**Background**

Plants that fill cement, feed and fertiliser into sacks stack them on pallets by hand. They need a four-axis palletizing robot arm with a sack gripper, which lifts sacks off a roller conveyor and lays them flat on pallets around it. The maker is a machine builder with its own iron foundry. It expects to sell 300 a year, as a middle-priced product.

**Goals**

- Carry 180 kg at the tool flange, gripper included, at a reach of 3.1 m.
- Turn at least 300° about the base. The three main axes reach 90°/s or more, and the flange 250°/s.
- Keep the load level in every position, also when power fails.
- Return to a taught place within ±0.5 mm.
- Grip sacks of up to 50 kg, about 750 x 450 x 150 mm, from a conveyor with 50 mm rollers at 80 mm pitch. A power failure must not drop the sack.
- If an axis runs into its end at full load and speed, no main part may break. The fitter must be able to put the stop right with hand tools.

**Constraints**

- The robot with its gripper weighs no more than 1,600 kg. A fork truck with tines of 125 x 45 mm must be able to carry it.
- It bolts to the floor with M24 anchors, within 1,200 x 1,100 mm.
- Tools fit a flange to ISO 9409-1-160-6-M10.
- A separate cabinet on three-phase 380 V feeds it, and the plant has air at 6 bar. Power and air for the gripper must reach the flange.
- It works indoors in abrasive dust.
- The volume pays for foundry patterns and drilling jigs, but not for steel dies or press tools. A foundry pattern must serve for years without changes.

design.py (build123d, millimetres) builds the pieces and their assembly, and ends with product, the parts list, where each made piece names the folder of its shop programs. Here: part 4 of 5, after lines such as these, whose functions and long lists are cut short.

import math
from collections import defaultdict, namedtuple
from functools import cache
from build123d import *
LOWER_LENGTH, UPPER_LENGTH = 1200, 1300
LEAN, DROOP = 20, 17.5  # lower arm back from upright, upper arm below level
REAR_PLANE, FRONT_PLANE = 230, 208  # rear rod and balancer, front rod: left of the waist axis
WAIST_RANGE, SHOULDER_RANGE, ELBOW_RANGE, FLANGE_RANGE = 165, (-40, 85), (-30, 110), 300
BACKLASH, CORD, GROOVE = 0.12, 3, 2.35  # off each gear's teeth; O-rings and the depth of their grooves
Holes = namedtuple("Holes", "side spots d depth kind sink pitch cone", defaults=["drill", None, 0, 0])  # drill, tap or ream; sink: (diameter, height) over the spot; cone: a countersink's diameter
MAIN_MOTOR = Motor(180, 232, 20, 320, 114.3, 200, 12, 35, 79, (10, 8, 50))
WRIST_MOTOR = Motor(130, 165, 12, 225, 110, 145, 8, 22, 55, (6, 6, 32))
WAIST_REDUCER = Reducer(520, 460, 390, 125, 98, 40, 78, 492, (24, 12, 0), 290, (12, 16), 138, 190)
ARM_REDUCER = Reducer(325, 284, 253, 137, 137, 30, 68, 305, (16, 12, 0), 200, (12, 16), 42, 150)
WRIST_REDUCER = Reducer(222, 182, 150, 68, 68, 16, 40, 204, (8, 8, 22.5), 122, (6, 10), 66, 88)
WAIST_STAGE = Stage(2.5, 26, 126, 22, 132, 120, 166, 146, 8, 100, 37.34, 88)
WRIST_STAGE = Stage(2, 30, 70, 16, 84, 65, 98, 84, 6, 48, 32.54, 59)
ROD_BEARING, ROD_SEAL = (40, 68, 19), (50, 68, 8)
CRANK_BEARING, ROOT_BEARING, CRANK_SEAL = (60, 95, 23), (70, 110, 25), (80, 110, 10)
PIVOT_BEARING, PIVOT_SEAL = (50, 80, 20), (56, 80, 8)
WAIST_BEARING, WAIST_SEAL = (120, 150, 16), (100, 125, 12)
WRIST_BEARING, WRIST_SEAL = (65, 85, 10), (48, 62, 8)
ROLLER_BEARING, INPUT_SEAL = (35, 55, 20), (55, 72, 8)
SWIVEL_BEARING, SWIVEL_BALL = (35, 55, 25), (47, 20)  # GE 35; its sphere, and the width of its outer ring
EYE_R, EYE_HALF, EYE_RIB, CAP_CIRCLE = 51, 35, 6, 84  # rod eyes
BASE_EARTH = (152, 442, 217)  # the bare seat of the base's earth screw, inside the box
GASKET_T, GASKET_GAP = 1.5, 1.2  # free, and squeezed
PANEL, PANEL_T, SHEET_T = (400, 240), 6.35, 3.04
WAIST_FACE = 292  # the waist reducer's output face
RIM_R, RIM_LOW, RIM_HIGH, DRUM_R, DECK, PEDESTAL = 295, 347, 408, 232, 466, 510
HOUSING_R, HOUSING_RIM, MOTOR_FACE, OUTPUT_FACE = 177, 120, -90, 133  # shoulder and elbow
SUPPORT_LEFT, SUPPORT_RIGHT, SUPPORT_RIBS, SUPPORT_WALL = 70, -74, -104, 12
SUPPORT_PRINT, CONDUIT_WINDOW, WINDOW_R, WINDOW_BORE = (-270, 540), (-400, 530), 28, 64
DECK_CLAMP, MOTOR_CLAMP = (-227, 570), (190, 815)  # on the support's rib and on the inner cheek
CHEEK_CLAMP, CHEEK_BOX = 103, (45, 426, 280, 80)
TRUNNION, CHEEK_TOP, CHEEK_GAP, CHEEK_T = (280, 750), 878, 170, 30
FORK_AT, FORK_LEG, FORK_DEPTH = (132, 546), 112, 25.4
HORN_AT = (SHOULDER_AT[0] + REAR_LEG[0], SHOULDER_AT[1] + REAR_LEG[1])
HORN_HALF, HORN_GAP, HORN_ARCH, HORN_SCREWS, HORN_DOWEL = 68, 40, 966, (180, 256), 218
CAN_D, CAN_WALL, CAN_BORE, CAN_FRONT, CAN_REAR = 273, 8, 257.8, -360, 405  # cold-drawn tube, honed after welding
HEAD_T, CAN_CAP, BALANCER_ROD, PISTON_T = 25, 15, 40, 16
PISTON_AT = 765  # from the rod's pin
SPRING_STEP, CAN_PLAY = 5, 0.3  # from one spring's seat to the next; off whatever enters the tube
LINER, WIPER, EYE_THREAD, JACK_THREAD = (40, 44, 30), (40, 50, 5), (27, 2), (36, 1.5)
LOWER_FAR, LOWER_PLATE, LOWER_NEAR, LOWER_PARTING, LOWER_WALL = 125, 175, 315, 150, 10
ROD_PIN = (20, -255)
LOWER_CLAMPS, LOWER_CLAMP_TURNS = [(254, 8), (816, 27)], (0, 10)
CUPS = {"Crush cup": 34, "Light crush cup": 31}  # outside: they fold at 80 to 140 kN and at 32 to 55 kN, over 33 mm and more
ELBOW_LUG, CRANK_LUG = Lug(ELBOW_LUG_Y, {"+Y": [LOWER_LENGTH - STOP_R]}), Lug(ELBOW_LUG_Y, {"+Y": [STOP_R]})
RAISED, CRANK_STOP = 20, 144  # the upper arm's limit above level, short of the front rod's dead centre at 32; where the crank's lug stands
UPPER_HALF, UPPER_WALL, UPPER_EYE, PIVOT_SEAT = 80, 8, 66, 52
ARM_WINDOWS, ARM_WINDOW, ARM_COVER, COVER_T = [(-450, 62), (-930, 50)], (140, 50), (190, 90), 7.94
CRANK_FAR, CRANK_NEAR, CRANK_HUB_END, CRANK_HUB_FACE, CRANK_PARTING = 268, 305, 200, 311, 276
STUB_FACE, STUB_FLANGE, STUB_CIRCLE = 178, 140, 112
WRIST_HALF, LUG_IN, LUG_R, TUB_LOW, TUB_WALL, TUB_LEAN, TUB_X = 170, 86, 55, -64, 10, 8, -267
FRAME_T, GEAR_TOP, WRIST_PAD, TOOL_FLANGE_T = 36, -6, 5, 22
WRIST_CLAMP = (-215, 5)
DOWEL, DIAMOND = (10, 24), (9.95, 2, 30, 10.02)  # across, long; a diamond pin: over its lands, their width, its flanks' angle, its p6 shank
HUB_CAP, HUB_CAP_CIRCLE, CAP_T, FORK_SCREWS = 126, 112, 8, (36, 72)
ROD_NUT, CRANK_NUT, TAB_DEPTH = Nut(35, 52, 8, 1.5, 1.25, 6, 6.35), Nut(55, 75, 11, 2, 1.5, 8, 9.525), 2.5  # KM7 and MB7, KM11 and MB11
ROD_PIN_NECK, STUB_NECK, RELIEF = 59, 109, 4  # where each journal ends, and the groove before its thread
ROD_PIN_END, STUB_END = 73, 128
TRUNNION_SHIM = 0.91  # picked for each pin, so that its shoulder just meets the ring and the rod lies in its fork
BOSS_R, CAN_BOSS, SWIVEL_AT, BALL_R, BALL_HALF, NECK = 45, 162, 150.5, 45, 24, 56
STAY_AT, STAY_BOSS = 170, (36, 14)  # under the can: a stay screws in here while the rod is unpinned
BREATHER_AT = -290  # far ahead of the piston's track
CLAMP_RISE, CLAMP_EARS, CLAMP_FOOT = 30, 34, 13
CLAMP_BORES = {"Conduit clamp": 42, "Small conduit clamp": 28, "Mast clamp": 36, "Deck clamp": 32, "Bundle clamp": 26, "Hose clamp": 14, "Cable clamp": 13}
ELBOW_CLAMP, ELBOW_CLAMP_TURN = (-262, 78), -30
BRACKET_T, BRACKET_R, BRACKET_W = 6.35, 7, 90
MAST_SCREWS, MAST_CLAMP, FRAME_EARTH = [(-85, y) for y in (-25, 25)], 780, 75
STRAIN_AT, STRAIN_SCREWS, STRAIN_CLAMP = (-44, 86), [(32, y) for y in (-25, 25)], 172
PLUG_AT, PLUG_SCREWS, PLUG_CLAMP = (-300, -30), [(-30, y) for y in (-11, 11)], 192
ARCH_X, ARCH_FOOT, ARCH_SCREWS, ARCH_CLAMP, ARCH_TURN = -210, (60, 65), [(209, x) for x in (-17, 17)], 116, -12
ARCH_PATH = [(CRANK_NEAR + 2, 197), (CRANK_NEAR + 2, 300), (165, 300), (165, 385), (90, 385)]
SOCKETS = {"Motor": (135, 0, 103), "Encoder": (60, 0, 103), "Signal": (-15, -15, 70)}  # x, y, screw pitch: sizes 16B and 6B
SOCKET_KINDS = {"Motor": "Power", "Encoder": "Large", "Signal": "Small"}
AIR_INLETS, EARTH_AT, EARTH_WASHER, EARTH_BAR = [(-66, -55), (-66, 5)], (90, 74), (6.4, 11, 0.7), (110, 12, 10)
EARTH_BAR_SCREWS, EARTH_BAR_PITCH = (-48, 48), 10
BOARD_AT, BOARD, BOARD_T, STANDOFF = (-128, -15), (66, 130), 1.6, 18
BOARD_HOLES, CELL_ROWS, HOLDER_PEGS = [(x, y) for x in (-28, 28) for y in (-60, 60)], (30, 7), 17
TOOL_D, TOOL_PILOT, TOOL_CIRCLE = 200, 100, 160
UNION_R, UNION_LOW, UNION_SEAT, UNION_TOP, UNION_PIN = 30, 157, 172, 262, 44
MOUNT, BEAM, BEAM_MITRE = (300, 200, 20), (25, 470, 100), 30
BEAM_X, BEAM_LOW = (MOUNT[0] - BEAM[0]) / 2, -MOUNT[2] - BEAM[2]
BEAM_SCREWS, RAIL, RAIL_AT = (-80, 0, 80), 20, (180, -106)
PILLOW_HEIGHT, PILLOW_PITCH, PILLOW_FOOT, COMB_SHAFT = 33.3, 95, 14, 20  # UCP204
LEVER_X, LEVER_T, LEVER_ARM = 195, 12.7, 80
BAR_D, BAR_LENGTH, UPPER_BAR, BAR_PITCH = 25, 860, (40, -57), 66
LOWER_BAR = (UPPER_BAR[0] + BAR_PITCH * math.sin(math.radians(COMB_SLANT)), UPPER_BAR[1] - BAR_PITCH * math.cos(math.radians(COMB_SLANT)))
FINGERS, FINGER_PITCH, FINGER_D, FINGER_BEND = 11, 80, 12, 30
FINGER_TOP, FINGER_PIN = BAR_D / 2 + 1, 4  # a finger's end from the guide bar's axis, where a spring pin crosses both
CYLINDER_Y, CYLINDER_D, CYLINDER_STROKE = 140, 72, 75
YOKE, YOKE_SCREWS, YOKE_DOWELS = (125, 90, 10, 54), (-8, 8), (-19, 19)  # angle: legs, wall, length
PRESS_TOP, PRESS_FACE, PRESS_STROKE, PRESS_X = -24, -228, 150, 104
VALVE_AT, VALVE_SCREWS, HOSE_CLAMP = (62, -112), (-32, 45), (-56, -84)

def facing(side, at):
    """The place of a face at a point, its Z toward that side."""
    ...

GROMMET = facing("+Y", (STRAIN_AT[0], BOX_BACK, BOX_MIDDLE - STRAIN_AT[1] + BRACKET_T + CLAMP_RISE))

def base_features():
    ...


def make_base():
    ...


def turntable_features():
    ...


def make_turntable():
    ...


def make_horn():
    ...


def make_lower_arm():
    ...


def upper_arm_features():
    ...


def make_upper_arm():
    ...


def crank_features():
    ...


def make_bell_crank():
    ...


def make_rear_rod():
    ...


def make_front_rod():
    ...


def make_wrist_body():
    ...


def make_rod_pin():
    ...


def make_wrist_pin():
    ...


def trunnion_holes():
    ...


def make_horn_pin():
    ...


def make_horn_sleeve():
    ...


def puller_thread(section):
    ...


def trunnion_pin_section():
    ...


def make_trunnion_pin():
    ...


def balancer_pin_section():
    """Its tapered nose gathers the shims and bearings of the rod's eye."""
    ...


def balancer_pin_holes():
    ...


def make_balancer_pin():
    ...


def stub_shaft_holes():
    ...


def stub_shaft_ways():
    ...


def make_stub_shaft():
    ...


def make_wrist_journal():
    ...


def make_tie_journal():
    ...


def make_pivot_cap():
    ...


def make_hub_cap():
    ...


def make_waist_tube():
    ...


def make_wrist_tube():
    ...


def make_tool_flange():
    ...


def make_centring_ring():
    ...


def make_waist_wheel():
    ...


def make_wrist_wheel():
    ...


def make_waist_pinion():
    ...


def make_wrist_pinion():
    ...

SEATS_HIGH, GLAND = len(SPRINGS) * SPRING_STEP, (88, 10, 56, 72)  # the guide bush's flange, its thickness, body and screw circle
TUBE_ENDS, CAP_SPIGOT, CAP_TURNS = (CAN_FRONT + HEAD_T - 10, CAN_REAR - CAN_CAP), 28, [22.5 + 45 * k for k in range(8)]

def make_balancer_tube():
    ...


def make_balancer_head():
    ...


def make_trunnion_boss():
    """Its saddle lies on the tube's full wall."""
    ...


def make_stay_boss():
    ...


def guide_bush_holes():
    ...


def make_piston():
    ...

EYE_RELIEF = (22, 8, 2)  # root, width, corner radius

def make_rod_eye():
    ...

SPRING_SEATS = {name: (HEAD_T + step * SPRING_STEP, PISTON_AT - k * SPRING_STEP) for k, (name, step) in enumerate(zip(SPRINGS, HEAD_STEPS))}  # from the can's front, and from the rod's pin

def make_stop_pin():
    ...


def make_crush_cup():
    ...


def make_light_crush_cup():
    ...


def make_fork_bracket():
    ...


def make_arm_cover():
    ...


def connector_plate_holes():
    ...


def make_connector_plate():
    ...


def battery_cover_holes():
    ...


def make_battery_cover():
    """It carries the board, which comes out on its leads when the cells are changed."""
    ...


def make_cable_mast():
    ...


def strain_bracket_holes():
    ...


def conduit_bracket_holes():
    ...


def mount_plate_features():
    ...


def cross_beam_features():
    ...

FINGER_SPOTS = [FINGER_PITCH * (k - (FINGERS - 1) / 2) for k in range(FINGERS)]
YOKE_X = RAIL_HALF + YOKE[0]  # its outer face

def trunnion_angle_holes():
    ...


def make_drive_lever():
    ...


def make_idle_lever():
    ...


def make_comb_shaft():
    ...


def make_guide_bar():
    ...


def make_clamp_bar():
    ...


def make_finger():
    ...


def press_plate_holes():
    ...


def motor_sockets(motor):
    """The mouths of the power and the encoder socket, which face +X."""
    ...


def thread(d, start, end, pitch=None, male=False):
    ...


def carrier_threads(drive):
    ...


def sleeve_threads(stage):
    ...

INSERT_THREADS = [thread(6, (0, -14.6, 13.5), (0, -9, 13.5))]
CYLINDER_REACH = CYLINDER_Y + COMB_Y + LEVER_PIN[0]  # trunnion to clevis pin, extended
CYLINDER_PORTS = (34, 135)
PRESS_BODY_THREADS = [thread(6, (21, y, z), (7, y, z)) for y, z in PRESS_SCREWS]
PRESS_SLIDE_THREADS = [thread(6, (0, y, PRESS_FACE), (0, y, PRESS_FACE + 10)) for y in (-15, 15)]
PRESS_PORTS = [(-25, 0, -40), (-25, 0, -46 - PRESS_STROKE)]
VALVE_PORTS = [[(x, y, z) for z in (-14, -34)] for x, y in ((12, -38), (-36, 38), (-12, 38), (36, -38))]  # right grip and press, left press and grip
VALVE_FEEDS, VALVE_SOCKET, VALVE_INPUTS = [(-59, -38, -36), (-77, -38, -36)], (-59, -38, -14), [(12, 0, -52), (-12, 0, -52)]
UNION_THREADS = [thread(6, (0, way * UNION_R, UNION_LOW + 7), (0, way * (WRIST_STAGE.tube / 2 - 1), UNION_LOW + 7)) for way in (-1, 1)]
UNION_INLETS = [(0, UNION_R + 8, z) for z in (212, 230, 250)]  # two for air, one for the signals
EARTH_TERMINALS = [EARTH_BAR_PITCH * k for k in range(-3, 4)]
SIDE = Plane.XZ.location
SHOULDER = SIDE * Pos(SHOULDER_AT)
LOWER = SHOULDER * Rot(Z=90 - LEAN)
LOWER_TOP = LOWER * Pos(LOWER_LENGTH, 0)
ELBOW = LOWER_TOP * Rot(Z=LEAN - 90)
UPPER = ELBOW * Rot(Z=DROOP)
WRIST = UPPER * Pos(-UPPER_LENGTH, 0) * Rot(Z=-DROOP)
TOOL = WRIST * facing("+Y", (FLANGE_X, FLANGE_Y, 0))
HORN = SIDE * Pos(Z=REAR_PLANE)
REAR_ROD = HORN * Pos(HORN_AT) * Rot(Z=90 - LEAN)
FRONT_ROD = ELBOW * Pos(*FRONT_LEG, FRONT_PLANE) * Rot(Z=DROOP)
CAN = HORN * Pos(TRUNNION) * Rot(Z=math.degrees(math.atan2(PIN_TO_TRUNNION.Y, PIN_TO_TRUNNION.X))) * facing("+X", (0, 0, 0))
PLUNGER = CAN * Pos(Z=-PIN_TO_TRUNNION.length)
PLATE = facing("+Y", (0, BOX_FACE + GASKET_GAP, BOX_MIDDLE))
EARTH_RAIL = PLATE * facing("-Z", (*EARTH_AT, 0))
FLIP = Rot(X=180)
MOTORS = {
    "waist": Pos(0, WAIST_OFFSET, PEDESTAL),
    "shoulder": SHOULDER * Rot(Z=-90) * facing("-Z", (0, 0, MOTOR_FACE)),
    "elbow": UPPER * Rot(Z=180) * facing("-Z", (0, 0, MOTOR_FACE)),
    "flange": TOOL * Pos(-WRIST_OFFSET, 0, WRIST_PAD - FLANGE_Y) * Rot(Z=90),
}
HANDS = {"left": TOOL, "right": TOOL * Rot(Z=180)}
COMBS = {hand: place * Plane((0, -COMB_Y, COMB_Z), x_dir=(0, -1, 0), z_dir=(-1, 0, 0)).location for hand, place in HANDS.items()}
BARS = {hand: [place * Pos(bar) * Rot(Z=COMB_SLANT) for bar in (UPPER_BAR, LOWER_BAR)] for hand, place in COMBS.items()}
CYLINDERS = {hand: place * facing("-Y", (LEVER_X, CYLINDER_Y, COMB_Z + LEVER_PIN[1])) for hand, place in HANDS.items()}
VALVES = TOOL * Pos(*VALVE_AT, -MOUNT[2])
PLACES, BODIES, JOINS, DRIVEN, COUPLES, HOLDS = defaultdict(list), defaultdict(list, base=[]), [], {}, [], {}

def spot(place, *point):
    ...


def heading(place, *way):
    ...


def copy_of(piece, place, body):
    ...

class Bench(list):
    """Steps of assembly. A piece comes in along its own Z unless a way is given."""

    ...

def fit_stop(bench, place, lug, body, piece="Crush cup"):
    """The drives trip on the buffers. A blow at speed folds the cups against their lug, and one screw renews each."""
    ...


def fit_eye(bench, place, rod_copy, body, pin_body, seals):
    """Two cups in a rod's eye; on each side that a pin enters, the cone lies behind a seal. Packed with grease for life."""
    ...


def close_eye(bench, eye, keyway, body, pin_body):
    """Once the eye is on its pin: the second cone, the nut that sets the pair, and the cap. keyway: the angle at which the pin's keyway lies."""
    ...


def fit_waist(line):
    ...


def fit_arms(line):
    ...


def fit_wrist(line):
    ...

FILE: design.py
def fit_balancer(line):
    can, nose, gland, piston, plunger, forward = Bench(), Bench(), Bench(), Bench(), Bench(), {"way": (0, 0, -1)}
    front, rear = CAN * Pos(Z=CAN_FRONT), CAN * Pos(Z=TUBE_ENDS[1])
    shell, head = can.put("Balancer tube", CAN, "balancer"), nose.put("Balancer head", front, "balancer")
    nose.put("Spring guide", front * Pos(Z=HEAD_T + 2 * SPRING_STEP), "balancer", head, "weld")
    can.group("head", nose, CAN, travel=400, **forward)
    JOINS.append([head, shell, "weld"])  # MAG, all round
    sides = [CAN * facing(side, (0, 0, 0)) for side in ("+Y", "-Y")]
    bosses = [can.put("Trunnion boss", side, "balancer", shell, "weld") for side in sides]
    can.put("Stay boss", CAN * facing("-X", (-CAN_D / 2, 0, STAY_AT)), "balancer", shell, "weld")  # the weldment is then stress-relieved, bored, drilled and honed
    rings = [can.bearing("Swivel bearing", side * Pos(Z=SWIVEL_AT), seat, "balancer", "turntable") for side, seat in zip(sides, bosses)]
    can.put("Breather", CAN * facing("-X", (-CAN_D / 2, 0, BREATHER_AT)), "balancer")
    bush = gland.put("Guide bush", front, "balancer")
    gland.put("Guide liner", front * Pos(Z=GLAND[1]), "balancer", bush)
    gland.put("Rod wiper", front * Pos(Z=WIPER[2]) * FLIP, "balancer", bush)
    can.group("guide bush", gland, CAN, **forward)
    can.screws("M6x16", front, guide_bush_holes()["screws"], "balancer")
    for name, (seat, _) in SPRING_SEATS.items():
        can.put(f"{name} spring", front * Pos(Z=seat), "balancer", travel=760)  # greased
    piston.put("Piston", PLUNGER * Pos(Z=PISTON_AT), "plunger")
    piston.put("Guide band", PLUNGER * Pos(Z=PISTON_AT), "plunger", in_place="wound")
    can.group("piston", piston, CAN)
    can.put("Balancer cap", rear, "balancer")  # a press pushes it home on piston and springs; from then on its screws hold them
    for turn in CAP_TURNS:
        can.sunk_screw(20, rear * Rot(Z=turn) * facing("+X", (CAN_D / 2 - 0.3, 0, -CAP_SPIGOT / 2)), "balancer")
    eye = plunger.put("Rod eye", PLUNGER, "plunger")
    for y in (-ROLLER_BEARING[2], 0):
        plunger.bearing("Roller bearing", PLUNGER * facing("+Y", (0, y, 0)), eye, "plunger", "lower arm")
    for side in ("+Y", "-Y"):
        plunger.put("Shim pack", PLUNGER * facing(side, (0, 0, 0)), "lower arm")
    plunger.put("Balancer rod", PLUNGER, "plunger")  # 500 N m and high-strength threadlocker: over twice the springs' pull as preload
    can.group("plunger", plunger, CAN, travel=720, **forward)
    can.put("Screw M20x45", PLUNGER * Pos(Z=PISTON_AT + PISTON_T), "plunger")  # through the cap, 400 N m
    can.put("Jack plug", rear * Pos(Z=CAN_CAP), "balancer")
    line.group("balancer", can, CAN, travel=600)
    for name, ring in zip(("outer trunnion", "inner trunnion"), rings):
        bore = turntable_features()[name]
        place = SIDE * facing(bore.side, bore.at) * Pos(Z=TRUNNION_SHIM - bore.steps[0][1]) * FLIP
        line.put("Trunnion shim", place, "turntable", travel=30, **forward)
        line.put("Trunnion pin", place, "turntable", ring, travel=70, **forward)
        line.screws("M8x20", place, trunnion_holes()["screws"], "turntable")
        line.plug(place, puller_thread(trunnion_pin_section())["puller"], "turntable", "Set screw M12x12")
    place = LOWER * facing("-Z", (*ROD_PIN, LOWER_NEAR - 10))
    line.put("Balancer pin", place, "lower arm", **forward)  # the jack screw holds the eye in line with the fork
    line.screws("M6x16", place, balancer_pin_holes()["screws"], "lower arm")
    line.plug(place, puller_thread(balancer_pin_section())["puller"], "lower arm", "Set screw M12x12")


def fit_linkage(line):
    """Cups and pins are pressed in on the bench; on the robot, hub and eyes are pushed on like wheel hubs."""
    place = LOWER_TOP * Pos(Z=STUB_FACE)
    line.put("O-ring 72", place * Pos(Z=-GROOVE / 2), "lower arm")
    line.put("Stub shaft", place, "lower arm")
    line.screws("M10x25", place, stub_shaft_holes()["screws"], "lower arm")
    line.plug(place, stub_shaft_ways()["grease outlet"], "lower arm")
    bench, link, features, nose = Bench(), Bench(), crank_features(), FRONT_ROD * Pos(-UPPER_LENGTH, 0)
    crank = bench.put("Bell crank", ELBOW, "crank")
    for name in ("rear pin", "front pin"):
        bench.put("Rod pin", ELBOW * facing("-Z", features[name].at), "crank", crank)
    inner, outer = (ELBOW * facing(bore.side, bore.at) * Pos(Z=-bore.steps[0][1]) for bore in (features["inner seat"], features["outer seat"]))
    bench.bearing("Root bearing", inner, crank, "crank", "lower arm")
    bench.put("Crank seal", ELBOW * Pos(Z=CRANK_HUB_END + 1), "crank", crank, way=(0, 0, -1))
    bench.put("Crank bearing outer ring", outer, "crank", crank)
    fit_stop(bench, ELBOW * Rot(Z=CRANK_STOP), CRANK_LUG, "crank", "Light crush cup")
    front = link.put("Front rod", FRONT_ROD, "front rod")
    fit_eye(link, FRONT_ROD, front, "front rod", "crank", ["+Z"])
    fit_eye(link, nose, front, "front rod", "wrist", ["-Z"])
    bench.group("front rod", link, FRONT_ROD * FLIP)
    close_eye(bench, FRONT_ROD * FLIP, DROOP, "front rod", "crank")
    line.group("crank", bench, ELBOW, travel=240)
    line.put("Crank bearing inner ring", outer, "lower arm")
    line.lock(11, CRANK_NUT, outer * Pos(Z=CRANK_BEARING[2]) * Rot(Z=90 - LEAN), "lower arm")
    line.cap(ELBOW * Pos(Z=CRANK_HUB_FACE), "crank", "Hub cap", HUB_CAP_CIRCLE)
    close_eye(line, nose, -DROOP, "front rod", "wrist")
    link, top = Bench(), REAR_ROD * Pos(LOWER_LENGTH, 0)
    rear = link.put("Rear rod", REAR_ROD, "rear rod")
    fit_eye(link, REAR_ROD, rear, "rear rod", "turntable", ["+Z", "-Z"])
    fit_eye(link, top, rear, "rear rod", "crank", ["+Z"])
    line.group("rear rod", link, top * FLIP, travel=80, turn={"at": spot(top), "axis": heading(top, 0, 0, 1), "angle": -7})  # hung on the crank's pin, then swung into the horn
    close_eye(line, top * FLIP, 90 - LEAN, "rear rod", "crank")
    place = HORN * Pos(*HORN_AT, 3 - HORN_HALF)
    line.put("Horn pin", place, "turntable", way=(0, 0, -1))
    line.screws("M8x20", place, trunnion_holes()["screws"], "turntable")
    line.put("Horn sleeve", REAR_ROD * Pos(Z=EYE_RIB + ROD_BEARING[2]), "turntable")
    line.put("Screw M12x130", place * Pos(Z=-12) * FLIP, "turntable")  # sets the bearings
    line.put("Set screw M12x12", place * Pos(Z=130), "turntable", travel=30)  # jams on its tip
    pad = turntable_features()["fork screws"]
    for turn in (0, 180):
        line.put("Fork bracket", SIDE * Pos(*FORK_AT, pad.spots[0][2] + FORK_DEPTH / 2) * Rot(Y=turn), "turntable", way=(0, 0, -1 if turn else 1))
    line.screws("M10x40", SIDE, pad, "turntable", FORK_DEPTH)


def fit_comb(hand):
    """A comb on its shaft, with both pillow blocks."""
    place, body, bench = COMBS[hand], f"{hand} comb", Bench()
    bench.put("Comb shaft", place, body)
    for way in (-1, 1):
        block = place * Pos(Z=way * BEAM_X)
        bench.step([copy_of("Pillow block", block, "gripper"), copy_of("Pillow block insert", block, body)], place, (0, 0, way))
        bench.put("Set screw M6x10", block * facing("-Y", (0, -COMB_SHAFT / 2 - 10, INSERT_THREADS[0]["to"][2])), body, travel=25)
        bench.put("Idle lever" if way > 0 else "Drive lever", place * Pos(Z=way * LEVER_X), body, way=(0, 0, way))
    for piece, bar in zip(("Guide bar", "Clamp bar"), BARS[hand]):
        bench.put(piece, bar, body, travel=700)
    seats = [(-COMB_SHAFT / 2, 0)] + [(x - BAR_D / 2, y) for x, y in (UPPER_BAR, LOWER_BAR)]
    bench.many("Set screw M6x10", [place * facing("-X", (x - 10, y, z)) for x, y in seats for z in (-LEVER_X, LEVER_X)], body, travel=25)
    return bench


def fit_gripper(line):
    bench, beam_features, mount = Bench(), cross_beam_features(), mount_plate_features()
    for hand, place in HANDS.items():
        side, beam_place = Bench(), place * Pos(X=BEAM_X)
        beam = side.put("Cross beam", beam_place, "gripper")
        side.put("Trunnion bush", beam_place * facing("+X", beam_features["bush"].spots[0]), "gripper", beam)
        press = place * Pos(X=PRESS_X)
        DRIVEN[f"{hand} press"] = side.step([copy_of("Press cylinder", press, "gripper"), copy_of("Press cylinder slide", press, "press plate")], place, (-1, 0, 0))
        side.screws("M6x35", beam_place, beam_features["press screws"], "gripper")
        bench.group(f"{hand} beam", side, place, way=(1, 0, 0))
        if hand == "left":
            bench.many("Frame rail", [TOOL * Pos(0, way * RAIL_AT[0], RAIL_AT[1]) for way in (-1, 1)], "gripper", way=(-1, 0, 0))
        bench.screws("M8x40", beam_place, beam_features["rail screws"], "gripper")
    bench.put("Mount plate", TOOL, "gripper")
    bench.screws("M8x25", TOOL, mount["beam screws"], "gripper")
    bench.put("Dowel", TOOL * Pos(TOOL_CIRCLE / 2, 0, -12), "gripper", "Mount plate-1")
    bench.put("Centring ring", TOOL, "gripper")
    for hand, place in HANDS.items():
        cylinder, angle, yoke = CYLINDERS[hand], place * Pos(YOKE_X, CYLINDER_Y, YOKE[2] - MOUNT[2]) * Rot(Y=180), Bench()
        DRIVEN[f"{hand} grip"] = bench.step([copy_of("Grip cylinder", cylinder, f"{hand} barrel"), copy_of("Grip cylinder rod", cylinder, f"{hand} piston")], place, (1, 0, 0))
        holder = yoke.put("Trunnion angle", angle, "gripper")
        yoke.put("Trunnion bush", angle * facing("-X", trunnion_angle_holes()["bush"].spots[0]), "gripper", holder)
        bench.group(f"{hand} angle", yoke, place, way=(1, 0, 0))
        bench.screws("M8x25", angle, trunnion_angle_holes()["screws"], "gripper")
        for at in trunnion_angle_holes()["dowels"].spots:  # drilled and reamed through angle and beam, once the screws are tight and the cylinder swings freely
            bench.put("Small dowel", angle * Pos(at), "gripper", holder, way=(0, 0, -1), travel=30)
    for hand, place in HANDS.items():
        bench.group(f"{hand} comb", fit_comb(hand), place * FLIP, travel=100)
        pin = CYLINDERS[hand] * facing("+X", (0, 0, CYLINDER_REACH))
        bench.put("Clevis pin", pin, f"{hand} piston", travel=40)
        bench.put("E-clip", pin * Pos(Z=-15.22) * Rot(Z=180), f"{hand} piston", way=(-1, 0, 0), travel=25)
    for place in HANDS.values():
        for at in beam_features["pillow screws"].spots:
            bench.put("Screw M10x30", place * Pos(X=BEAM_X) * facing("-Z", at) * Pos(Z=PILLOW_FOOT), "gripper", travel=45)
    line.group("gripper", bench, TOOL * FLIP)
    line.screws("M10x30", TOOL, mount["tool screws"], "gripper")
    line.put("Valve island", VALVES, "gripper", way=(0, -1, 0))
    line.screws("M6x60", VALVES, Holes("-Z", [(x, 20, -48) for x in VALVE_SCREWS], 6, 0), "gripper")
    line.clamp("mount", "Hose clamp", TOOL * facing("-Z", (*HOSE_CLAMP, -MOUNT[2])) * Rot(Z=90), "gripper")
    plate = TOOL * Pos(Z=PRESS_FACE - SHEET_T) * Rot(Z=90)
    line.put("Press plate", plate, "press plate", way=(0, 0, -1))
    line.screws("M6x12", plate, press_plate_holes()["screws"], "press plate")
    for k, (hand, (upper, lower)) in enumerate(BARS.items(), 1):
        line.many("Finger", [upper * Pos(0, FINGER_TOP, z) for z in FINGER_SPOTS], f"{hand} comb", way=(0, -1, 0), travel=100)
        pins = line.many("Finger pin", [upper * facing("+X", (0, 0, z)) for z in FINGER_SPOTS], f"{hand} comb", travel=30)
        JOINS.extend([pin, f"Guide bar-{k}", "press"] for pin in pins)
        line.many("Finger bolt", [lower * facing("+X", (FINGER_D / 2 + 10, 0, z)) for z in FINGER_SPOTS], f"{hand} comb", travel=20)


def fit_earth(bench, place, body):
    bench.put("Earth lock washer", place, body, travel=30)
    bench.put("Earth screw", place * Pos(Z=EARTH_WASHER[2] + 1), body, travel=30)  # the ring lug lies under its head


def fit_connector_box(line):
    bench, holes = Bench(), connector_plate_holes()
    bench.put("Connector plate", PLATE, "base")
    for name, (x, y, _) in SOCKETS.items():
        bench.step([copy_of(f"{SOCKET_KINDS[name]} socket {part}", PLATE * Pos(x, y, PANEL_T), "base") for part in ("housing", "insert")], PLATE)
    bench.screws("M4x10", PLATE, holes["socket screws"], "base", 4)
    bench.many("Air inlet", [PLATE * Pos(*at, PANEL_T) for at in AIR_INLETS], "base")
    bench.put("Earth bar", EARTH_RAIL, "base", travel=30)  # on bare metal
    bench.many("Earth lock washer", [EARTH_RAIL * Pos(x, 0, EARTH_BAR[2]) for x in EARTH_BAR_SCREWS], "base", travel=30)
    bench.screws("M6x16", PLATE, holes["earth bar screws"], "base", EARTH_BAR[2] + EARTH_WASHER[2])
    strain = PLATE * Plane((*STRAIN_AT, 0), x_dir=(0, 0, -1), z_dir=(0, -1, 0)).location
    bench.put("Strain bracket", strain, "base", way=(1, 0, 0))
    bench.screws("M6x16", strain, strain_bracket_holes()["foot"], "base", PANEL_T)
    bench.clamp("base", "Bundle clamp", strain * Pos(STRAIN_CLAMP, 0, BRACKET_T), "base")
    fit_earth(line, facing("+Y", BASE_EARTH), "base")
    line.put("Grommet", GROMMET, "base", "Base-1", "snap", travel=230)
    line.put("Panel gasket", PLATE * Pos(Z=-GASKET_GAP), "base")
    line.group("connector plate", bench, PLATE, travel=220)
    line.screws("M6x16", Pos(), base_features()["panel screws"], "base", PANEL_T + GASKET_GAP)
    line.put("Cover gasket", PLATE * Pos(*BOARD_AT, PANEL_T), "base")
    bench, place = Bench(), PLATE * Pos(*BOARD_AT, PANEL_T + GASKET_GAP)
    cover = bench.put("Battery cover", place, "base")
    for at in battery_cover_holes()["standoffs"].spots:
        bench.put("Standoff", place * facing("-Z", at), "base", cover, way=(0, 0, -1))
    board = place * facing("-Z", (0, 0, SHEET_T - STANDOFF))
    bench.put("Encoder board", board, "base")
    bench.screws("M3x6", board, Holes("+Z", [(x, y, BOARD_T) for x, y in BOARD_HOLES], 3, 0), "base")
    line.group("battery cover", bench, PLATE)
    line.screws("M4x10", PLATE, holes["cover screws"], "base", SHEET_T + GASKET_GAP)

def fit_dressing(line):
    """The turntable's earth screw, and the harness's grommet, brackets and clamps."""
    fit_earth(line, Pos(FRAME_EARTH, 0, PEDESTAL), "turntable")
    line.put("Window grommet", SIDE * facing("-Z", (*CONDUIT_WINDOW, SUPPORT_RIGHT)), "turntable", "Turntable-1", "snap", travel=60)
    line.clamp("deck", "Deck clamp", SIDE * facing("-Z", (*DECK_CLAMP, SUPPORT_RIBS - 1)), "turntable")
    line.clamp("plug1", "Cable clamp", SIDE * facing("-Z", (*MOTOR_CLAMP, REAR_PLANE - CHEEK_GAP - CHEEK_T)) * Rot(Z=90), "turntable")
    line.clamp("cheek", "Conduit clamp", SIDE * facing("-Y", (CONDUIT_WINDOW[0], CONDUIT_WINDOW[1] + CLAMP_RISE, CHEEK_CLAMP)) * Rot(Z=90), "turntable")
    for k, (at, turn) in enumerate(zip(LOWER_CLAMPS, LOWER_CLAMP_TURNS), 1):
        line.clamp(f"lower{k}", "Conduit clamp", LOWER * Pos(*at, LOWER_NEAR + 3) * Rot(Z=turn), "lower arm")
    arch = ELBOW * Plane((ARCH_X, 0, 0), x_dir=(0, 0, 1), z_dir=(0, 1, 0)).location
    line.put("Conduit bracket", arch, "crank", way=(1, 0, 0))
    line.screws("M6x16", arch, conduit_bracket_holes()["foot"], "crank")
    line.clamp("arch", "Conduit clamp", arch * Pos(ARCH_CLAMP, 0, ARCH_PATH[-1][1] + BRACKET_T) * Rot(Z=180 + ARCH_TURN), "crank")
    line.clamp("elbow", "Conduit clamp", UPPER * Pos(*ELBOW_CLAMP, MOTOR_FACE) * Rot(Z=180 + ELBOW_CLAMP_TURN) * FLIP, "upper arm")
    stand = UPPER * Plane((*PLUG_AT, MOTOR_FACE), x_dir=(0, -1, 0), z_dir=(0, 0, -1)).location
    line.put("Plug bracket", stand, "upper arm")
    line.screws("M6x16", UPPER, upper_arm_features()["bracket screws"], "upper arm", BRACKET_T)
    line.clamp("plug3", "Cable clamp", stand * facing("-X", (-BRACKET_T, 0, PLUG_CLAMP)), "upper arm")
    for k, (x, y) in enumerate(ARM_WINDOWS, 1):
        line.clamp(f"upper{k}", "Small conduit clamp", UPPER * Pos(x, y, -UPPER_HALF - 2 - COVER_T) * Rot(Y=180), "upper arm")
    line.clamp("wrist", "Small conduit clamp", WRIST * Pos(*WRIST_CLAMP, -WRIST_HALF - 2) * Rot(Y=180), "wrist")


def fit_robot():
    line = Bench()
    fit_waist(line)
    fit_arms(line)
    fit_wrist(line)
    fit_balancer(line)
    fit_linkage(line)
    fit_dressing(line)
    fit_connector_box(line)
    fit_gripper(line)
    return list(line)


# ---------------------------------------------------------------- Wiring
# The cabinet (three-phase 380 V) holds the fuses, drives, brake outputs and stop relay; the stop cuts the drives and drops the brakes.
# 400 V, 19 A each: drives 1 to 3 to the waist, shoulder and elbow motors, 4 mm2, by the motor socket's 40 A contacts.
# 400 V, 5 A: drive 4 to the flange motor, 1 mm2, by the motor socket.
# 24 V, 1 A each: brake outputs 1 to 4, two wires to each motor's plug.
# 5 V, 0.45 A: the drives' encoder inputs, in screened twisted pairs, by the encoder socket and the board, whose 3.6 V cells keep the counts.
# 24 V, 0.4 A: outputs to shut, open, press and lift, each to the like solenoids of two valves, which stay as they are without power,
#     and two inputs for the cylinder switches; by the signal socket, the rotary union and the valve island.
# Earth: the motor socket's leading PE contact to the earth bar, and from there a wire to the base, to the turntable and to each motor, whose bare flange earths its casting.
# Screens: from each encoder over the board to the encoder socket's PE contact; the motor and signal cables' screens are clamped in their plugs' shells.
# Air at 6 bar: two inlets and two 6x4 hoses side by side, rotary union, valve island with its dump valve, cylinders.
# The waist twists 580 of the bundle by 285 degrees a metre: the motor cables' PTFE cores lie loose in a sleeve there, and no cable or hose is over 6.8 thick.
# Their jackets and screens begin under the mast's clamp, and run unbroken into the glands of the motors' plugs.
def end(on, by, place, at, out, **more):
    return {"on": on, "by": by, "at": spot(place, *at), "out": heading(place, *out), **more}


def panel_socket(name, poles, amps=16):
    kind = SOCKET_KINDS[name]
    return end(f"{kind} socket housing-1", f"heavy-duty {poles}", PLATE, (*SOCKETS[name][:2], PANEL_T - 14), (0, 0, -1), drawn=f"{kind} socket insert-1", amps=amps)


def tool_lines(start, finish, kind="robot cable"):
    """The gripper's two hoses and its signal cable, between ends that are numbered 1 to 3."""
    cores = [("+24V", "brown", 0.1), ("0V", "blue", 0.4), ("SHUT", "white", 0.2), ("OPEN", "green", 0.2), ("PRESS", "yellow", 0.2), ("LIFT", "grey", 0.2), ("SHUT L", "pink", 0.01), ("SHUT R", "red", 0.01)]
    return [{"kind": f"8x0.25 {kind}", "from": start.format(3), "to": finish.format(3), "cores": [[net, str(pin), str(pin), *rest] for pin, (net, *rest) in enumerate(cores, 1)]},
            *({"kind": "PU hose 6x4", "d": 6, "from": start.format(k), "to": finish.format(k)} for k in (1, 2))]


def led(place, *points):
    return [spot(place, *point) for point in points]


def arm_harness():
    ends = {
        "motors": panel_socket("Motor", 29, 40),
        **{f"inlet{k}": end(f"Air inlet-{k}", "fitting", PLATE, (*at, PANEL_T - 18), (0, 0, -1)) for k, at in enumerate(AIR_INLETS, 1)},
        "inlet3": panel_socket("Signal", 10),
        "earth": end("Earth bar-1", "ferrule", EARTH_RAIL, (0, 0, EARTH_BAR[2]), (0, 0, 1), pins={str(k): spot(EARTH_RAIL, x, 0, EARTH_BAR[2]) for k, x in enumerate(EARTH_TERMINALS, 1)}),
        "frame": end("Earth screw-1", "ring M6", Pos(), (FRAME_EARTH, 0, PEDESTAL + EARTH_WASHER[2]), (0, 1, 0), row=[0, 0, 1]),
        "casting": end("Earth screw-2", "ring M6", facing("+Y", BASE_EARTH), (0, 0, EARTH_WASHER[2]), (-1, 0, 0), row=[0, 1, 0]),
        "jackets": {"by": "strip", "body": "turntable", "at": [0, 0, MAST_CLAMP - 35], "along": [0, 0, 1]},
        **{f"union{k}": end("Rotary union stator-1", "fitting" if k < 3 else "M12 8", TOOL, at, (0, 1, 0)) for k, at in enumerate(UNION_INLETS, 1)},
    }
    cables, wires = tool_lines("inlet{}", "union{}", "screened robot cable"), [["PE", "motors.PE", "earth.5", "6 mm2 PTFE flex green-yellow"], ["PE", "earth.6", "frame.1", "4 mm2 PTFE flex green-yellow"]]
    wires.append(["PE", "earth.7", "casting.1", "4 mm2 PTFE flex green-yellow"])
    for k, (axis, place) in enumerate(MOTORS.items(), 1):
        motor, size, amps, d = (WRIST_MOTOR, 1, 5, 8.8) if axis == "flange" else (MAIN_MOTOR, 4, 19, 13)
        power, encoder = motor_sockets(motor)
        ends[f"m{k}"] = end(DRIVEN[axis][0], "M23 6", place, power, (1, 0, 0), **({"exit": [0, -1, 0]} if k < 3 else {}))  # angled plugs on the turntable
        ends[f"e{k}"] = end(DRIVEN[axis][0].replace("stator", "encoder"), "M17 7", place, encoder, (1, 0, 0))
        ends[f"j{k}"] = {"board": "Encoder board-1", "ref": f"J{k}", "keyed": "numbered sleeves"}
        cores = [(f"U{k}", 1, size, "black", amps), (f"V{k}", 2, size, "brown", amps), (f"W{k}", 6, size, "grey", amps), (f"BRAKE{k}+", 4, 0.5, "red", 1), (f"BRAKE{k}-", 5, 0.5, "blue", 1)]
        wires += [[net, f"motors.{7 * k - 7 + contact}", f"jackets.{6 * k - 6 + pin}", f"{mm2} mm2 PTFE flex 600 V {colour}", load] for contact, (net, pin, mm2, colour, load) in enumerate(cores, 1)]
        wires.append(["PE", f"earth.{k}", f"jackets.{6 * k - 3}", f"{size} mm2 PTFE flex green-yellow"])
        cores = [[net, str(6 * k - 6 + pin), str(pin), f"{colour} {mm2} mm2", load] for net, pin, mm2, colour, load in (*cores, ("PE", 3, size, "green-yellow", 0))]
        cables.append({"kind": f"6x{size} screened PTFE robot cable 600 V", "d": d, "from": "jackets", "to": f"m{k}", "cores": cores})
        cores = [("+5V", "red", 0.11), ("GND", "black", 0.11), (f"SD{k}P", "blue", 0.02), (f"SD{k}N", "violet", 0.02), ("VBAT", "brown", 0.01), ("GND", "white", 0.01), ("SCREEN", "grey", 0)]
        cables.append({"kind": "7x0.25 screened robot cable, three twisted pairs and drain wire", "d": 6.3, "from": f"j{k}", "to": f"e{k}", "cores": [[net, str(pin), str(pin), *rest] for pin, (net, *rest) in enumerate(cores, 1)]})
    holds = {name: hold for name, hold in HOLDS.items() if name != "mount"}
    holds["box"] = {"at": [50, 372, 112], "along": [-1, -0.1, -0.2]}
    holds["loop"] = {"at": spot(TOOL, -10, 160, 252), "along": heading(TOOL, 0.25, -1, 0)}
    runs = [
        {"via": ["motors", 145, "box"], "cover": "ties"},
        ["earth", 110, "box"],
        ["casting", 235, [70, 425, 205], [100, 385, 150], "box"],
        {"via": ["box", 140, "base"], "cover": "ties"},
        *([start, length, "base"] for start, length in (("inlet1", 240), ("inlet2", 215), ("inlet3", 225), ("j1", 280), ("j2", 280), ("j3", 260), ("j4", 260))),
        {"via": ["base", 908, [-36, 160, 97], [-4, 20, 170], [0, 0, 260], [0, 0, 500], "jackets", 35, "mast"], "cover": "sleeve"},
        ["mast", 330, [95, 5, 905], "plug1", 245, [175, 50, 735], "m1"],
        ["mast", 420, [50, 25, 870], [160, 80, 850], [190, 150, 810], "e1"],
        ["mast", 470, [30, 20, 835], [75, 55, 740], [75, 60, 540], "frame"],
        {"via": ["mast", 560, [-45, 75, 880], [-115, 135, 740], "deck"], "cover": "braid"},
        ["deck", 280, [-355, 170, 585], "m2"],
        ["deck", 370, [-330, 200, 560], [-385, 345, 560], "e2"],
        {"via": ["deck", 410, [-350, 145, 545], [CONDUIT_WINDOW[0], 60, CONDUIT_WINDOW[1]], "cheek"], "cover": "braid"},
        {"via": ["cheek", 670, [-398, -230, 545], [-396, -315, 585], [-393, -350, 671], [-390, -355, 785], "lower1"], "cover": "conduit 31"},
        {"via": ["lower1", 565, "lower2"], "cover": "conduit 31"},
        {"via": ["lower2", 1012, [-180, -350, 1640], [-240, -350, 1765], [-305, -350, 1900], [-335, -345, 2020], [-325, -320, 2140], [-275, -235, 2255], "arch"], "cover": "conduit 31"},
        {"via": ["arch", 1000, [-175, 70, 2285], [-155, 220, 2200], [-135, 200, 2060], [-170, 130, 1930], "elbow"], "cover": "conduit 31"},
        ["elbow", 325, *led(UPPER, (-385, 70, -195)), "plug3", 132, "m3"],
        ["elbow", 500, *led(UPPER, (-335, 120, -200), (-270, 40, -370)), "e3"],
        *({"via": via, "cover": "conduit 21"} for via in (["elbow", 197, "upper1"], ["upper1", 483, "upper2"])),
        {"via": ["upper2", 620, *led(WRIST, (40, 15, -215)), "wrist"], "cover": "conduit 21"},
        ["wrist", 275, *led(TOOL, (-95, 210, 240)), "m4"],
        ["wrist", 325, *led(TOOL, (-60, 205, 270), (-90, 170, 360)), "e4"],
        {"via": ["wrist", 220, *led(TOOL, (-35, 222, 185), (-40, 225, 235)), "loop"], "cover": "braid"},
        *(["loop", length, f"union{k}"] for k, length in enumerate((135, 130, 86), 1)),
    ]
    return {"name": "Arm", "after": "Panel gasket-1", "ends": ends, "holds": holds, "runs": runs, "cables": cables, "wires": wires}


def tool_harness():
    """The rotary union's leads, which turn with the gripper."""
    ends = {
        "union": end("Rotary union rotor-1", "lead", TOOL, (0, 0, UNION_SEAT), (0, 0, -1)),
        **{f"valves{k}": end("Valve island-1", "fitting", VALVES, at, (0, -1, 0)) for k, at in enumerate(VALVE_FEEDS, 1)},
        "valves3": end("Valve island-1", "M12 8", VALVES, VALVE_SOCKET, (0, -1, 0), fitted_in_place=True),
    }
    runs = [
        {"via": ["union", 332, *led(TOOL, (0, 0, 0), (-25, -20, -65)), "mount"], "cover": "braid"},
        ["mount", 220, *led(TOOL, (-62, -160, -66), (-28, -205, -70)), "valves1"],
        ["mount", 200, *led(TOOL, (-74, -160, -56), (-46, -198, -56)), "valves2"],
        ["mount", 225, *led(TOOL, (-60, -190, -42), (-28, -228, -36)), "valves3"],
    ]
    return {"name": "Tool", "ends": ends, "holds": {"mount": HOLDS["mount"]}, "runs": runs, "cables": tool_lines("union", "valves{}")}


def encoder_lead():
    nets = ["+5V", "GND"] + [f"SD{k}{pole}" for k in range(1, 5) for pole in "PN"]
    colours = ("red", "black", "white", "brown", "green", "yellow", "orange", "pink", "blue", "violet")
    cores = [[net, str(pin), str(pin), colour, 0.45 if pin < 3 else 0.02] for pin, (net, colour) in enumerate(zip(nets, colours), 1)]
    return {
        "name": "Encoder lead", "after": "Panel gasket-1", "ends": {"socket": panel_socket("Encoder", 32), "board": {"board": "Encoder board-1", "ref": "J5"}},
        "runs": [["socket", 310, [30, 385, 190], [-80, 375, 215], "board"]],
        "cables": [{"kind": "11x0.25 screened cable, five twisted pairs and drain wire", "d": 7.4, "from": "socket", "to": "board", "cores": [*cores, ["SCREEN", "PE", "11", "grey", 0]]}],
    }


GRIP_HOSES = {  # free length, and where the fitter leads it
    "left": [[470, (105, -190, -10), (150, -150, 35), (205, 0, 50), (198, 85, 25)], [380, (112, -205, -35), (165, -190, 0), (190, -60, 20)]],
    "right": [[398, (60, -185, -5), (-90, -195, 20), (-180, -140, 20)], [568, (62, -225, -30), (-80, -225, 10), (-160, -130, 45), (-190, -35, 30)]],
}
SWITCH_LEADS = {"left": [230, (95, -100, -135), (150, -75, -140), (190, -20, -135)], "right": [460, (40, -85, -122), (0, 30, -120), (-70, 75, -132), (-150, 75, -138), (-190, 20, -135)]}
PRESS_HOSES = {
    "left": [[175, (38, -35, -40), (18, 0, -44)], [210, (46, -35, -70), (30, -15, -165)]],
    "right": [[175, (22, -25, -36), (0, 5, -40)], [235, (20, -38, -80), (-5, -10, -170)]],
}


def hose(name, outlet, port, way):
    return {"name": name, "ends": {"valve": end("Valve island-1", "fitting", VALVES, outlet, (0, math.copysign(1, outlet[1]), 0)), "port": port},
            "runs": [["valve", *way, "port"]], "cables": [{"kind": "PU hose 6x4", "d": 6, "from": "valve", "to": "port"}]}


def gripper_lines():
    """Two hoses to each cylinder, and a lead from each reed switch."""
    lines = []
    for k, (hand, place) in enumerate(HANDS.items(), 1):
        grip_valve, press_valve = VALVE_PORTS[:1:-1] if hand == "left" else VALVE_PORTS[:2]
        for letter, outlet, z, (length, *way) in zip("AB", grip_valve, CYLINDER_PORTS, GRIP_HOSES[hand]):
            port = end(f"Grip cylinder-{k}", "fitting", CYLINDERS[hand], (0, CYLINDER_D / 2 + 8, z), (0, 1, 0))
            lines.append(hose(f"{hand.title()} grip hose {letter}", outlet, port, [length, *led(TOOL, *way)]))
        for letter, outlet, at, (length, *way) in zip("AB", press_valve, PRESS_PORTS, PRESS_HOSES[hand]):
            port = end(f"Press cylinder-{k}", "fitting", place * Pos(X=PRESS_X), at, (-1, 0, 0))
            lines.append(hose(f"{hand.title()} press hose {letter}", outlet, port, [length, *led(TOOL, *way)]))
        length, *way = SWITCH_LEADS[hand]
        lines.append({
            "name": f"{hand.title()} switch lead",
            "ends": {"input": end("Valve island-1", "M8 3", VALVES, VALVE_INPUTS[k - 1], (0, 0, -1), keyed=f"label {hand}"),
                     "switch": end(f"Grip cylinder-{k}", "lead", CYLINDERS[hand], (0, -CYLINDER_D / 2 - 2, 118), (0, -0.3, 1))},
            "runs": [["input", length, *led(TOOL, *way), "switch"]],
            "cables": [{"kind": "2x0.14 robot cable", "d": 3, "from": "input", "to": "switch", "cores": [["+24V", "1", "1", "brown", 0.01], [f"SHUT {hand[0].upper()}", "4", "2", "blue", 0.01]]}]})
    return lines


def harnesses():
    return [arm_harness(), tool_harness(), encoder_lead(), *gripper_lines()]


# ---------------------------------------------------------------- Parts list
ORANGE, BLACK, RED, GREY = "#ffa90c paint", "#1b1c1f paint", "#a3222a paint", "#4a4e52 paint"
IRON, ALLOY, C45, S235, S355, ALUMINIUM = "ductile iron", "alloy steel 42CrMo4", "steel C45", "mild steel S235", "structural steel S355", "aluminium 6061-T6"
STAINLESS, RUBBER, CAST_ALLOY = "stainless steel 304", "rubber NBR", "aluminium A356"


def made(material, finish, *names):
    return {name: {"folder": name.lower().replace(" ", "_"), "material": material, "finish": finish} for name in names}


def bought(title, finish, grams, material="steel"):
    """The pieces of one bought unit, each with its mass."""
    return {name: {"bought": title, "finish": finish, "material": material, "grams": mass} for name, mass in grams.items()}


def bearing_rings(name, title, size, grams):
    return bought(f"{title} {size[0]} x {size[1]} x {size[2]}", "steel", {f"{name} bearing outer ring": round(0.4 * grams), f"{name} bearing inner ring": round(0.6 * grams)})


def axial_thread(d, pitch, start, end, male=True):
    return [thread(d, (0, 0, start), (0, 0, end), pitch, male)]


def parts_list():
    seals = {"Rod": ROD_SEAL, "Crank": CRANK_SEAL, "Pivot": PIVOT_SEAL, "Waist": WAIST_SEAL, "Wrist": WRIST_SEAL, "Input": INPUT_SEAL}
    standard = {  # screws are of class 12.9, and all but the earth screws go in with threadlocker
        **{name: f"ISO4762 {name.split()[1]}" for name in PLACES if name.startswith("Screw")},
        **{name: f"ISO10642 {name.split()[2]}" for name in PLACES if name.startswith("Countersunk")},
        **{name: f"ORING {name.split()[1]}x{CORD}" for name in PLACES if name.startswith("O-ring")},
        "Set screw M6x10": "ISO4026 M6x10", "Set screw M6x6": "ISO4026 M6x6", "Set screw M12x12": "ISO4026 M12x12", "Earth screw": "ISO4762 M6x8",
        "Finger bolt": "ISO4017 M6x10", "Union pin": "ISO2338 6x40", "Dowel": "ISO2338 10x24", "Small dowel": "ISO2338 6x20", "Standoff": f"STANDOFF M3x{STANDOFF}", "E-clip": "DIN6799 9",
    }
    pieces = {
        **made(IRON, BLACK, "Base"),
        **made(IRON, ORANGE, "Turntable", "Horn", "Lower arm", "Upper arm", "Bell crank", "Rear rod", "Front rod"),
        **made(CAST_ALLOY, ORANGE, "Wrist body"),
        **made(ALLOY, ORANGE, "Rod pin", "Horn pin", "Horn sleeve", "Trunnion pin", "Balancer pin", "Stub shaft", "Wrist journal", "Tie journal", "Wrist pin"),
        **made(ALLOY, "blackened steel", "Rod eye"),
        **made(C45, "blackened steel", "Tool flange", "Waist tube", "Wrist tube", "Centring ring", "Piston", "Guide bush"),
        **made(ALLOY, "steel", "Waist wheel", "Waist pinion", "Wrist wheel", "Wrist pinion"),
        **made(S355, ORANGE, "Balancer tube", "Balancer head", "Spring guide", "Trunnion boss", "Stay boss", "Balancer cap", *CUPS),
        **made(S355, RED, "Drive lever", "Idle lever"),
        **made(S355, "blackened steel", "Guide bar", "Clamp bar", "Finger"),
        **made(S355, "zinc steel", "Comb shaft"),
        **made(S355, BLACK, "Stop pin"),
        **made(S235, ORANGE, "Pivot cap", "Hub cap", "Arm cover"),
        **made(S235, BLACK, "Fork bracket", "Connector plate", "Battery cover", "Cable mast", "Strain bracket", "Plug bracket", "Conduit bracket"),
        **made(ALUMINIUM, "aluminium", "Mount plate", "Cross beam", "Frame rail", "Trunnion angle"),
        **made("aluminium 5052-H32", GREY, "Press plate"),
        **made(STAINLESS, "steel", "Journal shim", "Trunnion shim"),
        **made(RUBBER, "black rubber", "Panel gasket", "Cover gasket"),
        **made("hardened shaft steel", "chrome", "Balancer rod"),
        **made("spring steel", BLACK, "Outer spring", "Inner spring", "Core spring"),
        **made("FR4", "green plastic", "Encoder board"),
        **{name: {"bought": title} for name, title in standard.items()},
        **bought("AC servo motor 180 frame, 400 V 6.7 kW 19 A, 32 Nm at 2000 rpm, peak 90 Nm, 3600 rpm at most, with 24 V brake and absolute encoder", BLACK, {"Main motor stator": 17500, "Main motor rotor": 7500, "Main motor brake": 3200, "Main motor encoder": 800}),
        **bought("AC servo motor 130 frame, 400 V 1.3 kW 5 A, 8.3 Nm at 1500 rpm, peak 23 Nm, 4000 rpm at most, with 24 V brake and absolute encoder", BLACK, {"Wrist motor stator": 5600, "Wrist motor rotor": 2300, "Wrist motor brake": 1200, "Wrist motor encoder": 400}),
        **bought("parallel key DIN 6885 A 10 x 8 x 50", "steel", {"Main motor key": 30}),
        **bought("parallel key DIN 6885 A 6 x 6 x 32", "steel", {"Wrist motor key": 9}),
        **bought("hollow cycloidal reducer RV-500C, 37.34:1, with main bearings and centre gear", "blackened steel", {"Waist reducer case": 46000, "Waist reducer carrier": 103000, "Waist reducer sleeve": 5000}),
        **bought("cycloidal reducer RV-500N, 192.75:1, with main bearings and input gear", "blackened steel", {"Arm reducer case": 16000, "Arm reducer carrier": 39000, "Arm reducer input gear": 2200}),
        **bought("hollow cycloidal reducer RV-50C, 32.54:1, with main bearings and centre gear", "blackened steel", {"Wrist reducer case": 6600, "Wrist reducer carrier": 6600, "Wrist reducer sleeve": 1400}),
        **bearing_rings("Rod", "tapered roller bearing 32008", ROD_BEARING, 270),
        **bearing_rings("Pivot", "tapered roller bearing 32010", PIVOT_BEARING, 370),
        **bearing_rings("Crank", "tapered roller bearing 32012", CRANK_BEARING, 590),
        **bearing_rings("Root", "tapered roller bearing 32014", ROOT_BEARING, 840),
        **bearing_rings("Waist", "ball bearing 61824 C3", WAIST_BEARING, 550),
        **bearing_rings("Wrist", "ball bearing 61813 C3", WRIST_BEARING, 130),
        **bearing_rings("Roller", "sealed roller bearing 4907", ROLLER_BEARING, 180),
        **bearing_rings("Swivel", "sealed PTFE-lined spherical plain bearing GE 35", SWIVEL_BEARING, 230),
        **{f"{name} seal": {"bought": "lip seal DIN 3760 {} x {} x {}".format(*size), "material": "rubber FKM" if name == "Input" else "rubber NBR", "finish": "black rubber", "grams": round(size[1] / 3)} for name, size in seals.items()},
        **bought("end cover seal 72 x 9", ORANGE, {"End cover seal": 40}, "rubber NBR"),
        **bought("bearing nut DIN 981 KM7", "steel", {"Locknut KM7": 53}),
        **bought("tab washer DIN 5406 MB7", "steel", {"Tab washer MB7": 10}),
        **bought("bearing nut DIN 981 KM11", "steel", {"Locknut KM11": 158}),
        **bought("tab washer DIN 5406 MB11", "steel", {"Tab washer MB11": 22}),
        **bought("push-in hole plug 70", "black plastic", {"Core plug": 18}, "LDPE"),
        **bought("polyurethane plug buffer 31 x 6, 95 Shore A", "black plastic", {"Buffer": 10}, "polyurethane"),
        **bought("polyurethane tube 60 x 76 x 50, 95 Shore A", "black plastic", {"Stop sleeve": 100}, "polyurethane"),
        **bought("countersunk shaft end washer 45 x 6", "blackened steel", {"Main end washer": 68}),
        **bought("countersunk shaft end washer 32 x 6", "blackened steel", {"Wrist end washer": 31}),
        **bought("PTFE-lined plain bush 40 x 44 x 30", "steel", {"Guide liner": 60}),
        **bought("rod wiper 40 x 50 x 5", "black rubber", {"Rod wiper": 10}, "rubber NBR"),
        **bought("screw plug DIN 906 M36 x 1.5", ORANGE, {"Jack plug": 90}),
        **bought("screw plug DIN 906 M10 x 1", ORANGE, {"Outlet plug": 4}),
        **bought("diamond locating pin {} x {}, hardened, shank p6, head {} over lands of {}".format(*DOWEL, *DIAMOND[:2]), "steel", {"Diamond pin": 12}),
        **bought("spring pin ISO 8752 4 x 24", "blackened steel", {"Finger pin": 1.5}),
        **bought("split grommet for a 56 hole", "black rubber", {"Grommet": 45}, "rubber NBR"),
        **bought("split grommet for a 64 hole", "black rubber", {"Window grommet": 60}, "rubber NBR"),
        **bought("earth bar, seven terminals to 10 mm2", "brass", {"Earth bar": 100}, "brass"),
        **bought("rotary union with slip ring, two air passages 10 bar, eight rings 24 V 2 A, with fittings and leads", "aluminium", {"Rotary union stator": 420, "Rotary union rotor": 430}, "aluminium"),
        **bought("breather plug M16 x 1.5", ORANGE, {"Breather": 90}),
        **bought("grease nipple DIN 71412 M10 x 1", "zinc steel", {"Grease nipple": 9}),
        **bought("screw plug DIN 910 M10 x 1", "zinc steel", {"Drain plug": 11}),
        **{name: {"bought": f"hinged cable clamp {bore}", "material": "PA6", "finish": "black plastic", "grams": 50} for name, bore in CLAMP_BORES.items()},
        **bought("modular heavy-duty socket 16B, four modules of 3 poles 690 V 40 A and 4 poles 10 A, and PE", "grey paint", {"Power socket housing": 130, "Power socket insert": 160}, "aluminium A380"),
        **bought("heavy-duty socket 16B, 32 poles, 500 V 16 A", "grey paint", {"Large socket housing": 130, "Large socket insert": 90}, "aluminium A380"),
        **bought("heavy-duty socket 6B, 10 poles, 500 V 16 A", "grey paint", {"Small socket housing": 95, "Small socket insert": 50}, "aluminium A380"),
        **bought("bulkhead push-in fitting 6, M14 x 1", "brass", {"Air inlet": 35}, "brass"),
        **bought("pillow block bearing UCP204", "zinc steel", {"Pillow block": 500, "Pillow block insert": 160}),
        **bought("air cylinder 63 x 75, 10 bar, with trunnions, clevis, swivel fittings and reed switch", "aluminium", {"Grip cylinder": 1150, "Grip cylinder rod": 750}, "aluminium"),
        **bought("guided air cylinder 25 x 150, 10 bar, with fittings", "aluminium", {"Press cylinder": 1600, "Press cylinder slide": 1050}, "aluminium"),
        **bought("valve island, four bistable 5/2 double-solenoid valves 24 V 2 W, inlet check valves, hand dump valve, throttled silencers and two switch inputs", "#3d8fb5 plastic", {"Valve island": 950}, "aluminium"),
        **bought("PTFE guide strip 9.7 x 2.5", "brown plastic", {"Guide band": 60}, "PTFE"),
        **bought("shim rings DIN 988 35 x 45, picked to fill the cast fork", "steel", {"Shim pack": 33}),
        **bought("shim ring DIN 988 35 x 45, picked to set the wrist pivot's bearings", "steel", {"Tie shim": 2.5}),
        **bought("plain bush 14 x 16 x 10", "bronze", {"Trunnion bush": 4}, "bronze"),
        **bought("serrated lock washer DIN 6798 A 6.4", "zinc steel", {"Earth lock washer": 0.35}),
        **bought("clevis pin 12 x 32 with groove", "zinc steel", {"Clevis pin": 34}),
    }
    threads = {
        "Waist reducer carrier": carrier_threads(WAIST_REDUCER), "Arm reducer carrier": carrier_threads(ARM_REDUCER), "Wrist reducer carrier": carrier_threads(WRIST_REDUCER),
        "Waist reducer sleeve": sleeve_threads(WAIST_STAGE), "Wrist reducer sleeve": sleeve_threads(WRIST_STAGE),
        **{f"{kind} motor rotor": axial_thread(8, 1.25, -motor.shaft_length, 24 - motor.shaft_length, False) for kind, motor in (("Main", MAIN_MOTOR), ("Wrist", WRIST_MOTOR))},
        "Pillow block insert": INSERT_THREADS, "Press cylinder": PRESS_BODY_THREADS, "Press cylinder slide": PRESS_SLIDE_THREADS,
        **{f"Locknut KM{size}": axial_thread(nut.d, nut.pitch, 0, nut.width, False) for size, nut in ((7, ROD_NUT), (11, CRANK_NUT))},
        **{name: axial_thread(ROD_NUT.d, ROD_NUT.pitch, ROD_PIN_NECK + RELIEF, ROD_PIN_END) for name in ("Rod pin", "Wrist pin")},
        "Stub shaft": axial_thread(CRANK_NUT.d, CRANK_NUT.pitch, STUB_NECK + RELIEF, STUB_END),
        "Rod eye": axial_thread(*EYE_THREAD, NECK + EYE_RELIEF[1], NECK + 40), "Balancer rod": axial_thread(*EYE_THREAD, NECK, NECK + 44, False), "Rotary union rotor": UNION_THREADS,
        "Jack plug": axial_thread(*JACK_THREAD, 0, -CAN_CAP), "Breather": axial_thread(16, 1.5, 0, -7), "Air inlet": axial_thread(14, 1, 0, -18),
        "Grease nipple": axial_thread(10, 1, 0, -6), "Drain plug": axial_thread(10, 1, 0, -8), "Outlet plug": axial_thread(10, 1, 0, -8),
    }
    for name, listed in threads.items():
        pieces[name]["threads"] = listed
    for name in ("Wrist reducer case", "Screw M5x12", "Screw M16x50", "Screw M8x20", "Countersunk screw M8x20", "Set screw M12x12"):  # painted with the castings
        pieces[name]["finish"] = ORANGE
    pieces["Guide band"]["flexible"] = True
    return pieces


# ---------------------------------------------------------------- Motion
def joint(name, on, moves, place, axis=(0, 0, 1), kind="hinge", **more):
    return {"name": name, "type": kind, "on": on, "moves": moves, "at": spot(place), "axis": heading(place, *axis), **more}


def loop(first, second, place, axis=(0, 0, 1)):
    return {"between": [first, second], "at": spot(place), "axis": heading(place, *axis)}


def joints():
    listed = [
        joint("waist", "base", "turntable", Pos(Z=WAIST_FACE + 60), range=[-WAIST_RANGE, WAIST_RANGE]),
        joint("shoulder", "turntable", "lower arm", SHOULDER * Pos(Z=70), range=[end + LEAN for end in SHOULDER_RANGE]),
        joint("elbow", "lower arm", "upper arm", ELBOW * Pos(Z=70), (0, 0, -1), range=list(ELBOW_RANGE), after={"shoulder": 90 - DROOP}),  # the controller also keeps the upper arm from 120 degrees below level to 20 above, where the crank's stop follows
        joint("wrist pivot", "upper arm", "wrist", WRIST),
        joint("flange", "wrist", "gripper", TOOL * Pos(Z=55), range=[-FLANGE_RANGE, FLANGE_RANGE]),
        joint("crank pivot", "lower arm", "crank", ELBOW * Pos(Z=250)),
        joint("horn pivot", "turntable", "rear rod", REAR_ROD),
        joint("front pivot", "crank", "front rod", FRONT_ROD),
        joint("trunnion", "turntable", "balancer", CAN, (0, 1, 0)),
        joint("balancer stroke", "balancer", "plunger", CAN * Pos(Z=CAN_FRONT + 15), kind="slide"),
        joint("waist sleeve", "turntable", "waist sleeve", Pos(Z=WAIST_FACE + WAIST_STAGE.low)),
        joint("flange sleeve", "wrist", "flange sleeve", TOOL * Pos(Z=TOOL_FLANGE_T + WRIST_STAGE.low)),
        joint("press", "gripper", "press plate", TOOL * Pos(PRESS_X, 0, -100), (0, 0, -1), "slide", range=[0, PRESS_STROKE]),
    ]
    for axis, body, way in (("waist", "turntable", 1), ("shoulder", "turntable", -1), ("elbow", "upper arm", -1), ("flange", "wrist", 1)):
        listed.append(joint(f"{axis} rotor", body, f"{axis} rotor", MOTORS[axis] * Pos(Z=15), (0, 0, way)))
    for hand in HANDS:
        listed += [
            joint(f"{hand} comb", "gripper", f"{hand} comb", COMBS[hand]),
            joint(f"{hand} trunnion", "gripper", f"{hand} barrel", CYLINDERS[hand], (1, 0, 0)),
            joint(f"{hand} grip", f"{hand} barrel", f"{hand} piston", CYLINDERS[hand] * Pos(Z=140), (0, 0, -1), "slide", range=[0, CYLINDER_STROKE]),
        ]
    return listed


def copies(name, piece):
    return [place * piece for place in PLACES[name]]


if __name__ == "__main__":
    order = fit_robot()
    assembly = Compound(children=[
        *copies("Base", make_base()),  # Base
        *copies("Turntable", make_turntable()),  # Turntable
        *copies("Horn", make_horn()),  # Horn
        *copies("Lower arm", make_lower_arm()),  # Lower arm
        *copies("Upper arm", make_upper_arm()),  # Upper arm
        *copies("Bell crank", make_bell_crank()),  # Bell crank
        *copies("Rear rod", make_rear_rod()),  # Rear rod
        *copies("Front rod", make_front_rod()),  # Front rod
        *copies("Wrist body", make_wrist_body()),  # Wrist body
        *copies("Rod pin", make_rod_pin()),  # Rod pin
        *copies("Horn pin", make_horn_pin()),  # Horn pin
        *copies("Horn sleeve", make_horn_sleeve()),  # Horn sleeve
        *copies("Trunnion pin", make_trunnion_pin()),  # Trunnion pin
        *copies("Balancer pin", make_balancer_pin()),  # Balancer pin
        *copies("Stub shaft", make_stub_shaft()),  # Stub shaft
        *copies("Wrist journal", make_wrist_journal()),  # Wrist journal
        *copies("Tie journal", make_tie_journal()),  # Tie journal
        *copies("Wrist pin", make_wrist_pin()),  # Wrist pin
        *copies("Rod eye", make_rod_eye()),  # Rod eye
        *copies("Tool flange", make_tool_flange()),  # Tool flange
        *copies("Waist tube", make_waist_tube()),  # Waist tube
        *copies("Wrist tube", make_wrist_tube()),  # Wrist tube
        *copies("Centring ring", make_centring_ring()),  # Centring ring
        *copies("Piston", make_piston()),  # Piston
        *copies("Waist wheel", make_waist_wheel()),  # Waist wheel
        *copies("Waist pinion", make_waist_pinion()),  # Waist pinion
        *copies("Wrist wheel", make_wrist_wheel()),  # Wrist wheel
        *copies("Wrist pinion", make_wrist_pinion()),  # Wrist pinion
        *copies("Balancer tube", make_balancer_tube()),  # Balancer tube
        *copies("Balancer head", make_balancer_head()),  # Balancer head
        *copies("Trunnion boss", make_trunnion_boss()),  # Trunnion boss
        *copies("Stay boss", make_stay_boss()),  # Stay boss
        *copies("Drive lever", make_drive_lever()),  # Drive lever
        *copies("Idle lever", make_idle_lever()),  # Idle lever
        *copies("Guide bar", make_guide_bar()),  # Guide bar
        *copies("Clamp bar", make_clamp_bar()),  # Clamp bar
        *copies("Finger", make_finger()),  # Finger
        *copies("Comb shaft", make_comb_shaft()),  # Comb shaft
        *copies("Pivot cap", make_pivot_cap()),  # Pivot cap
        *copies("Hub cap", make_hub_cap()),  # Hub cap
        *copies("Stop pin", make_stop_pin()),  # Stop pin
        *copies("Crush cup", make_crush_cup()),  # Crush cup
        *copies("Light crush cup", make_light_crush_cup()),  # Light crush cup
        *copies("Arm cover", make_arm_cover()),  # Arm cover
        *copies("Fork bracket", make_fork_bracket()),  # Fork bracket
        *copies("Connector plate", make_connector_plate()),  # Connector plate
        *copies("Battery cover", make_battery_cover()),  # Battery cover

        *copies("Cable mast", make_cable_mast()),  # Cable mast
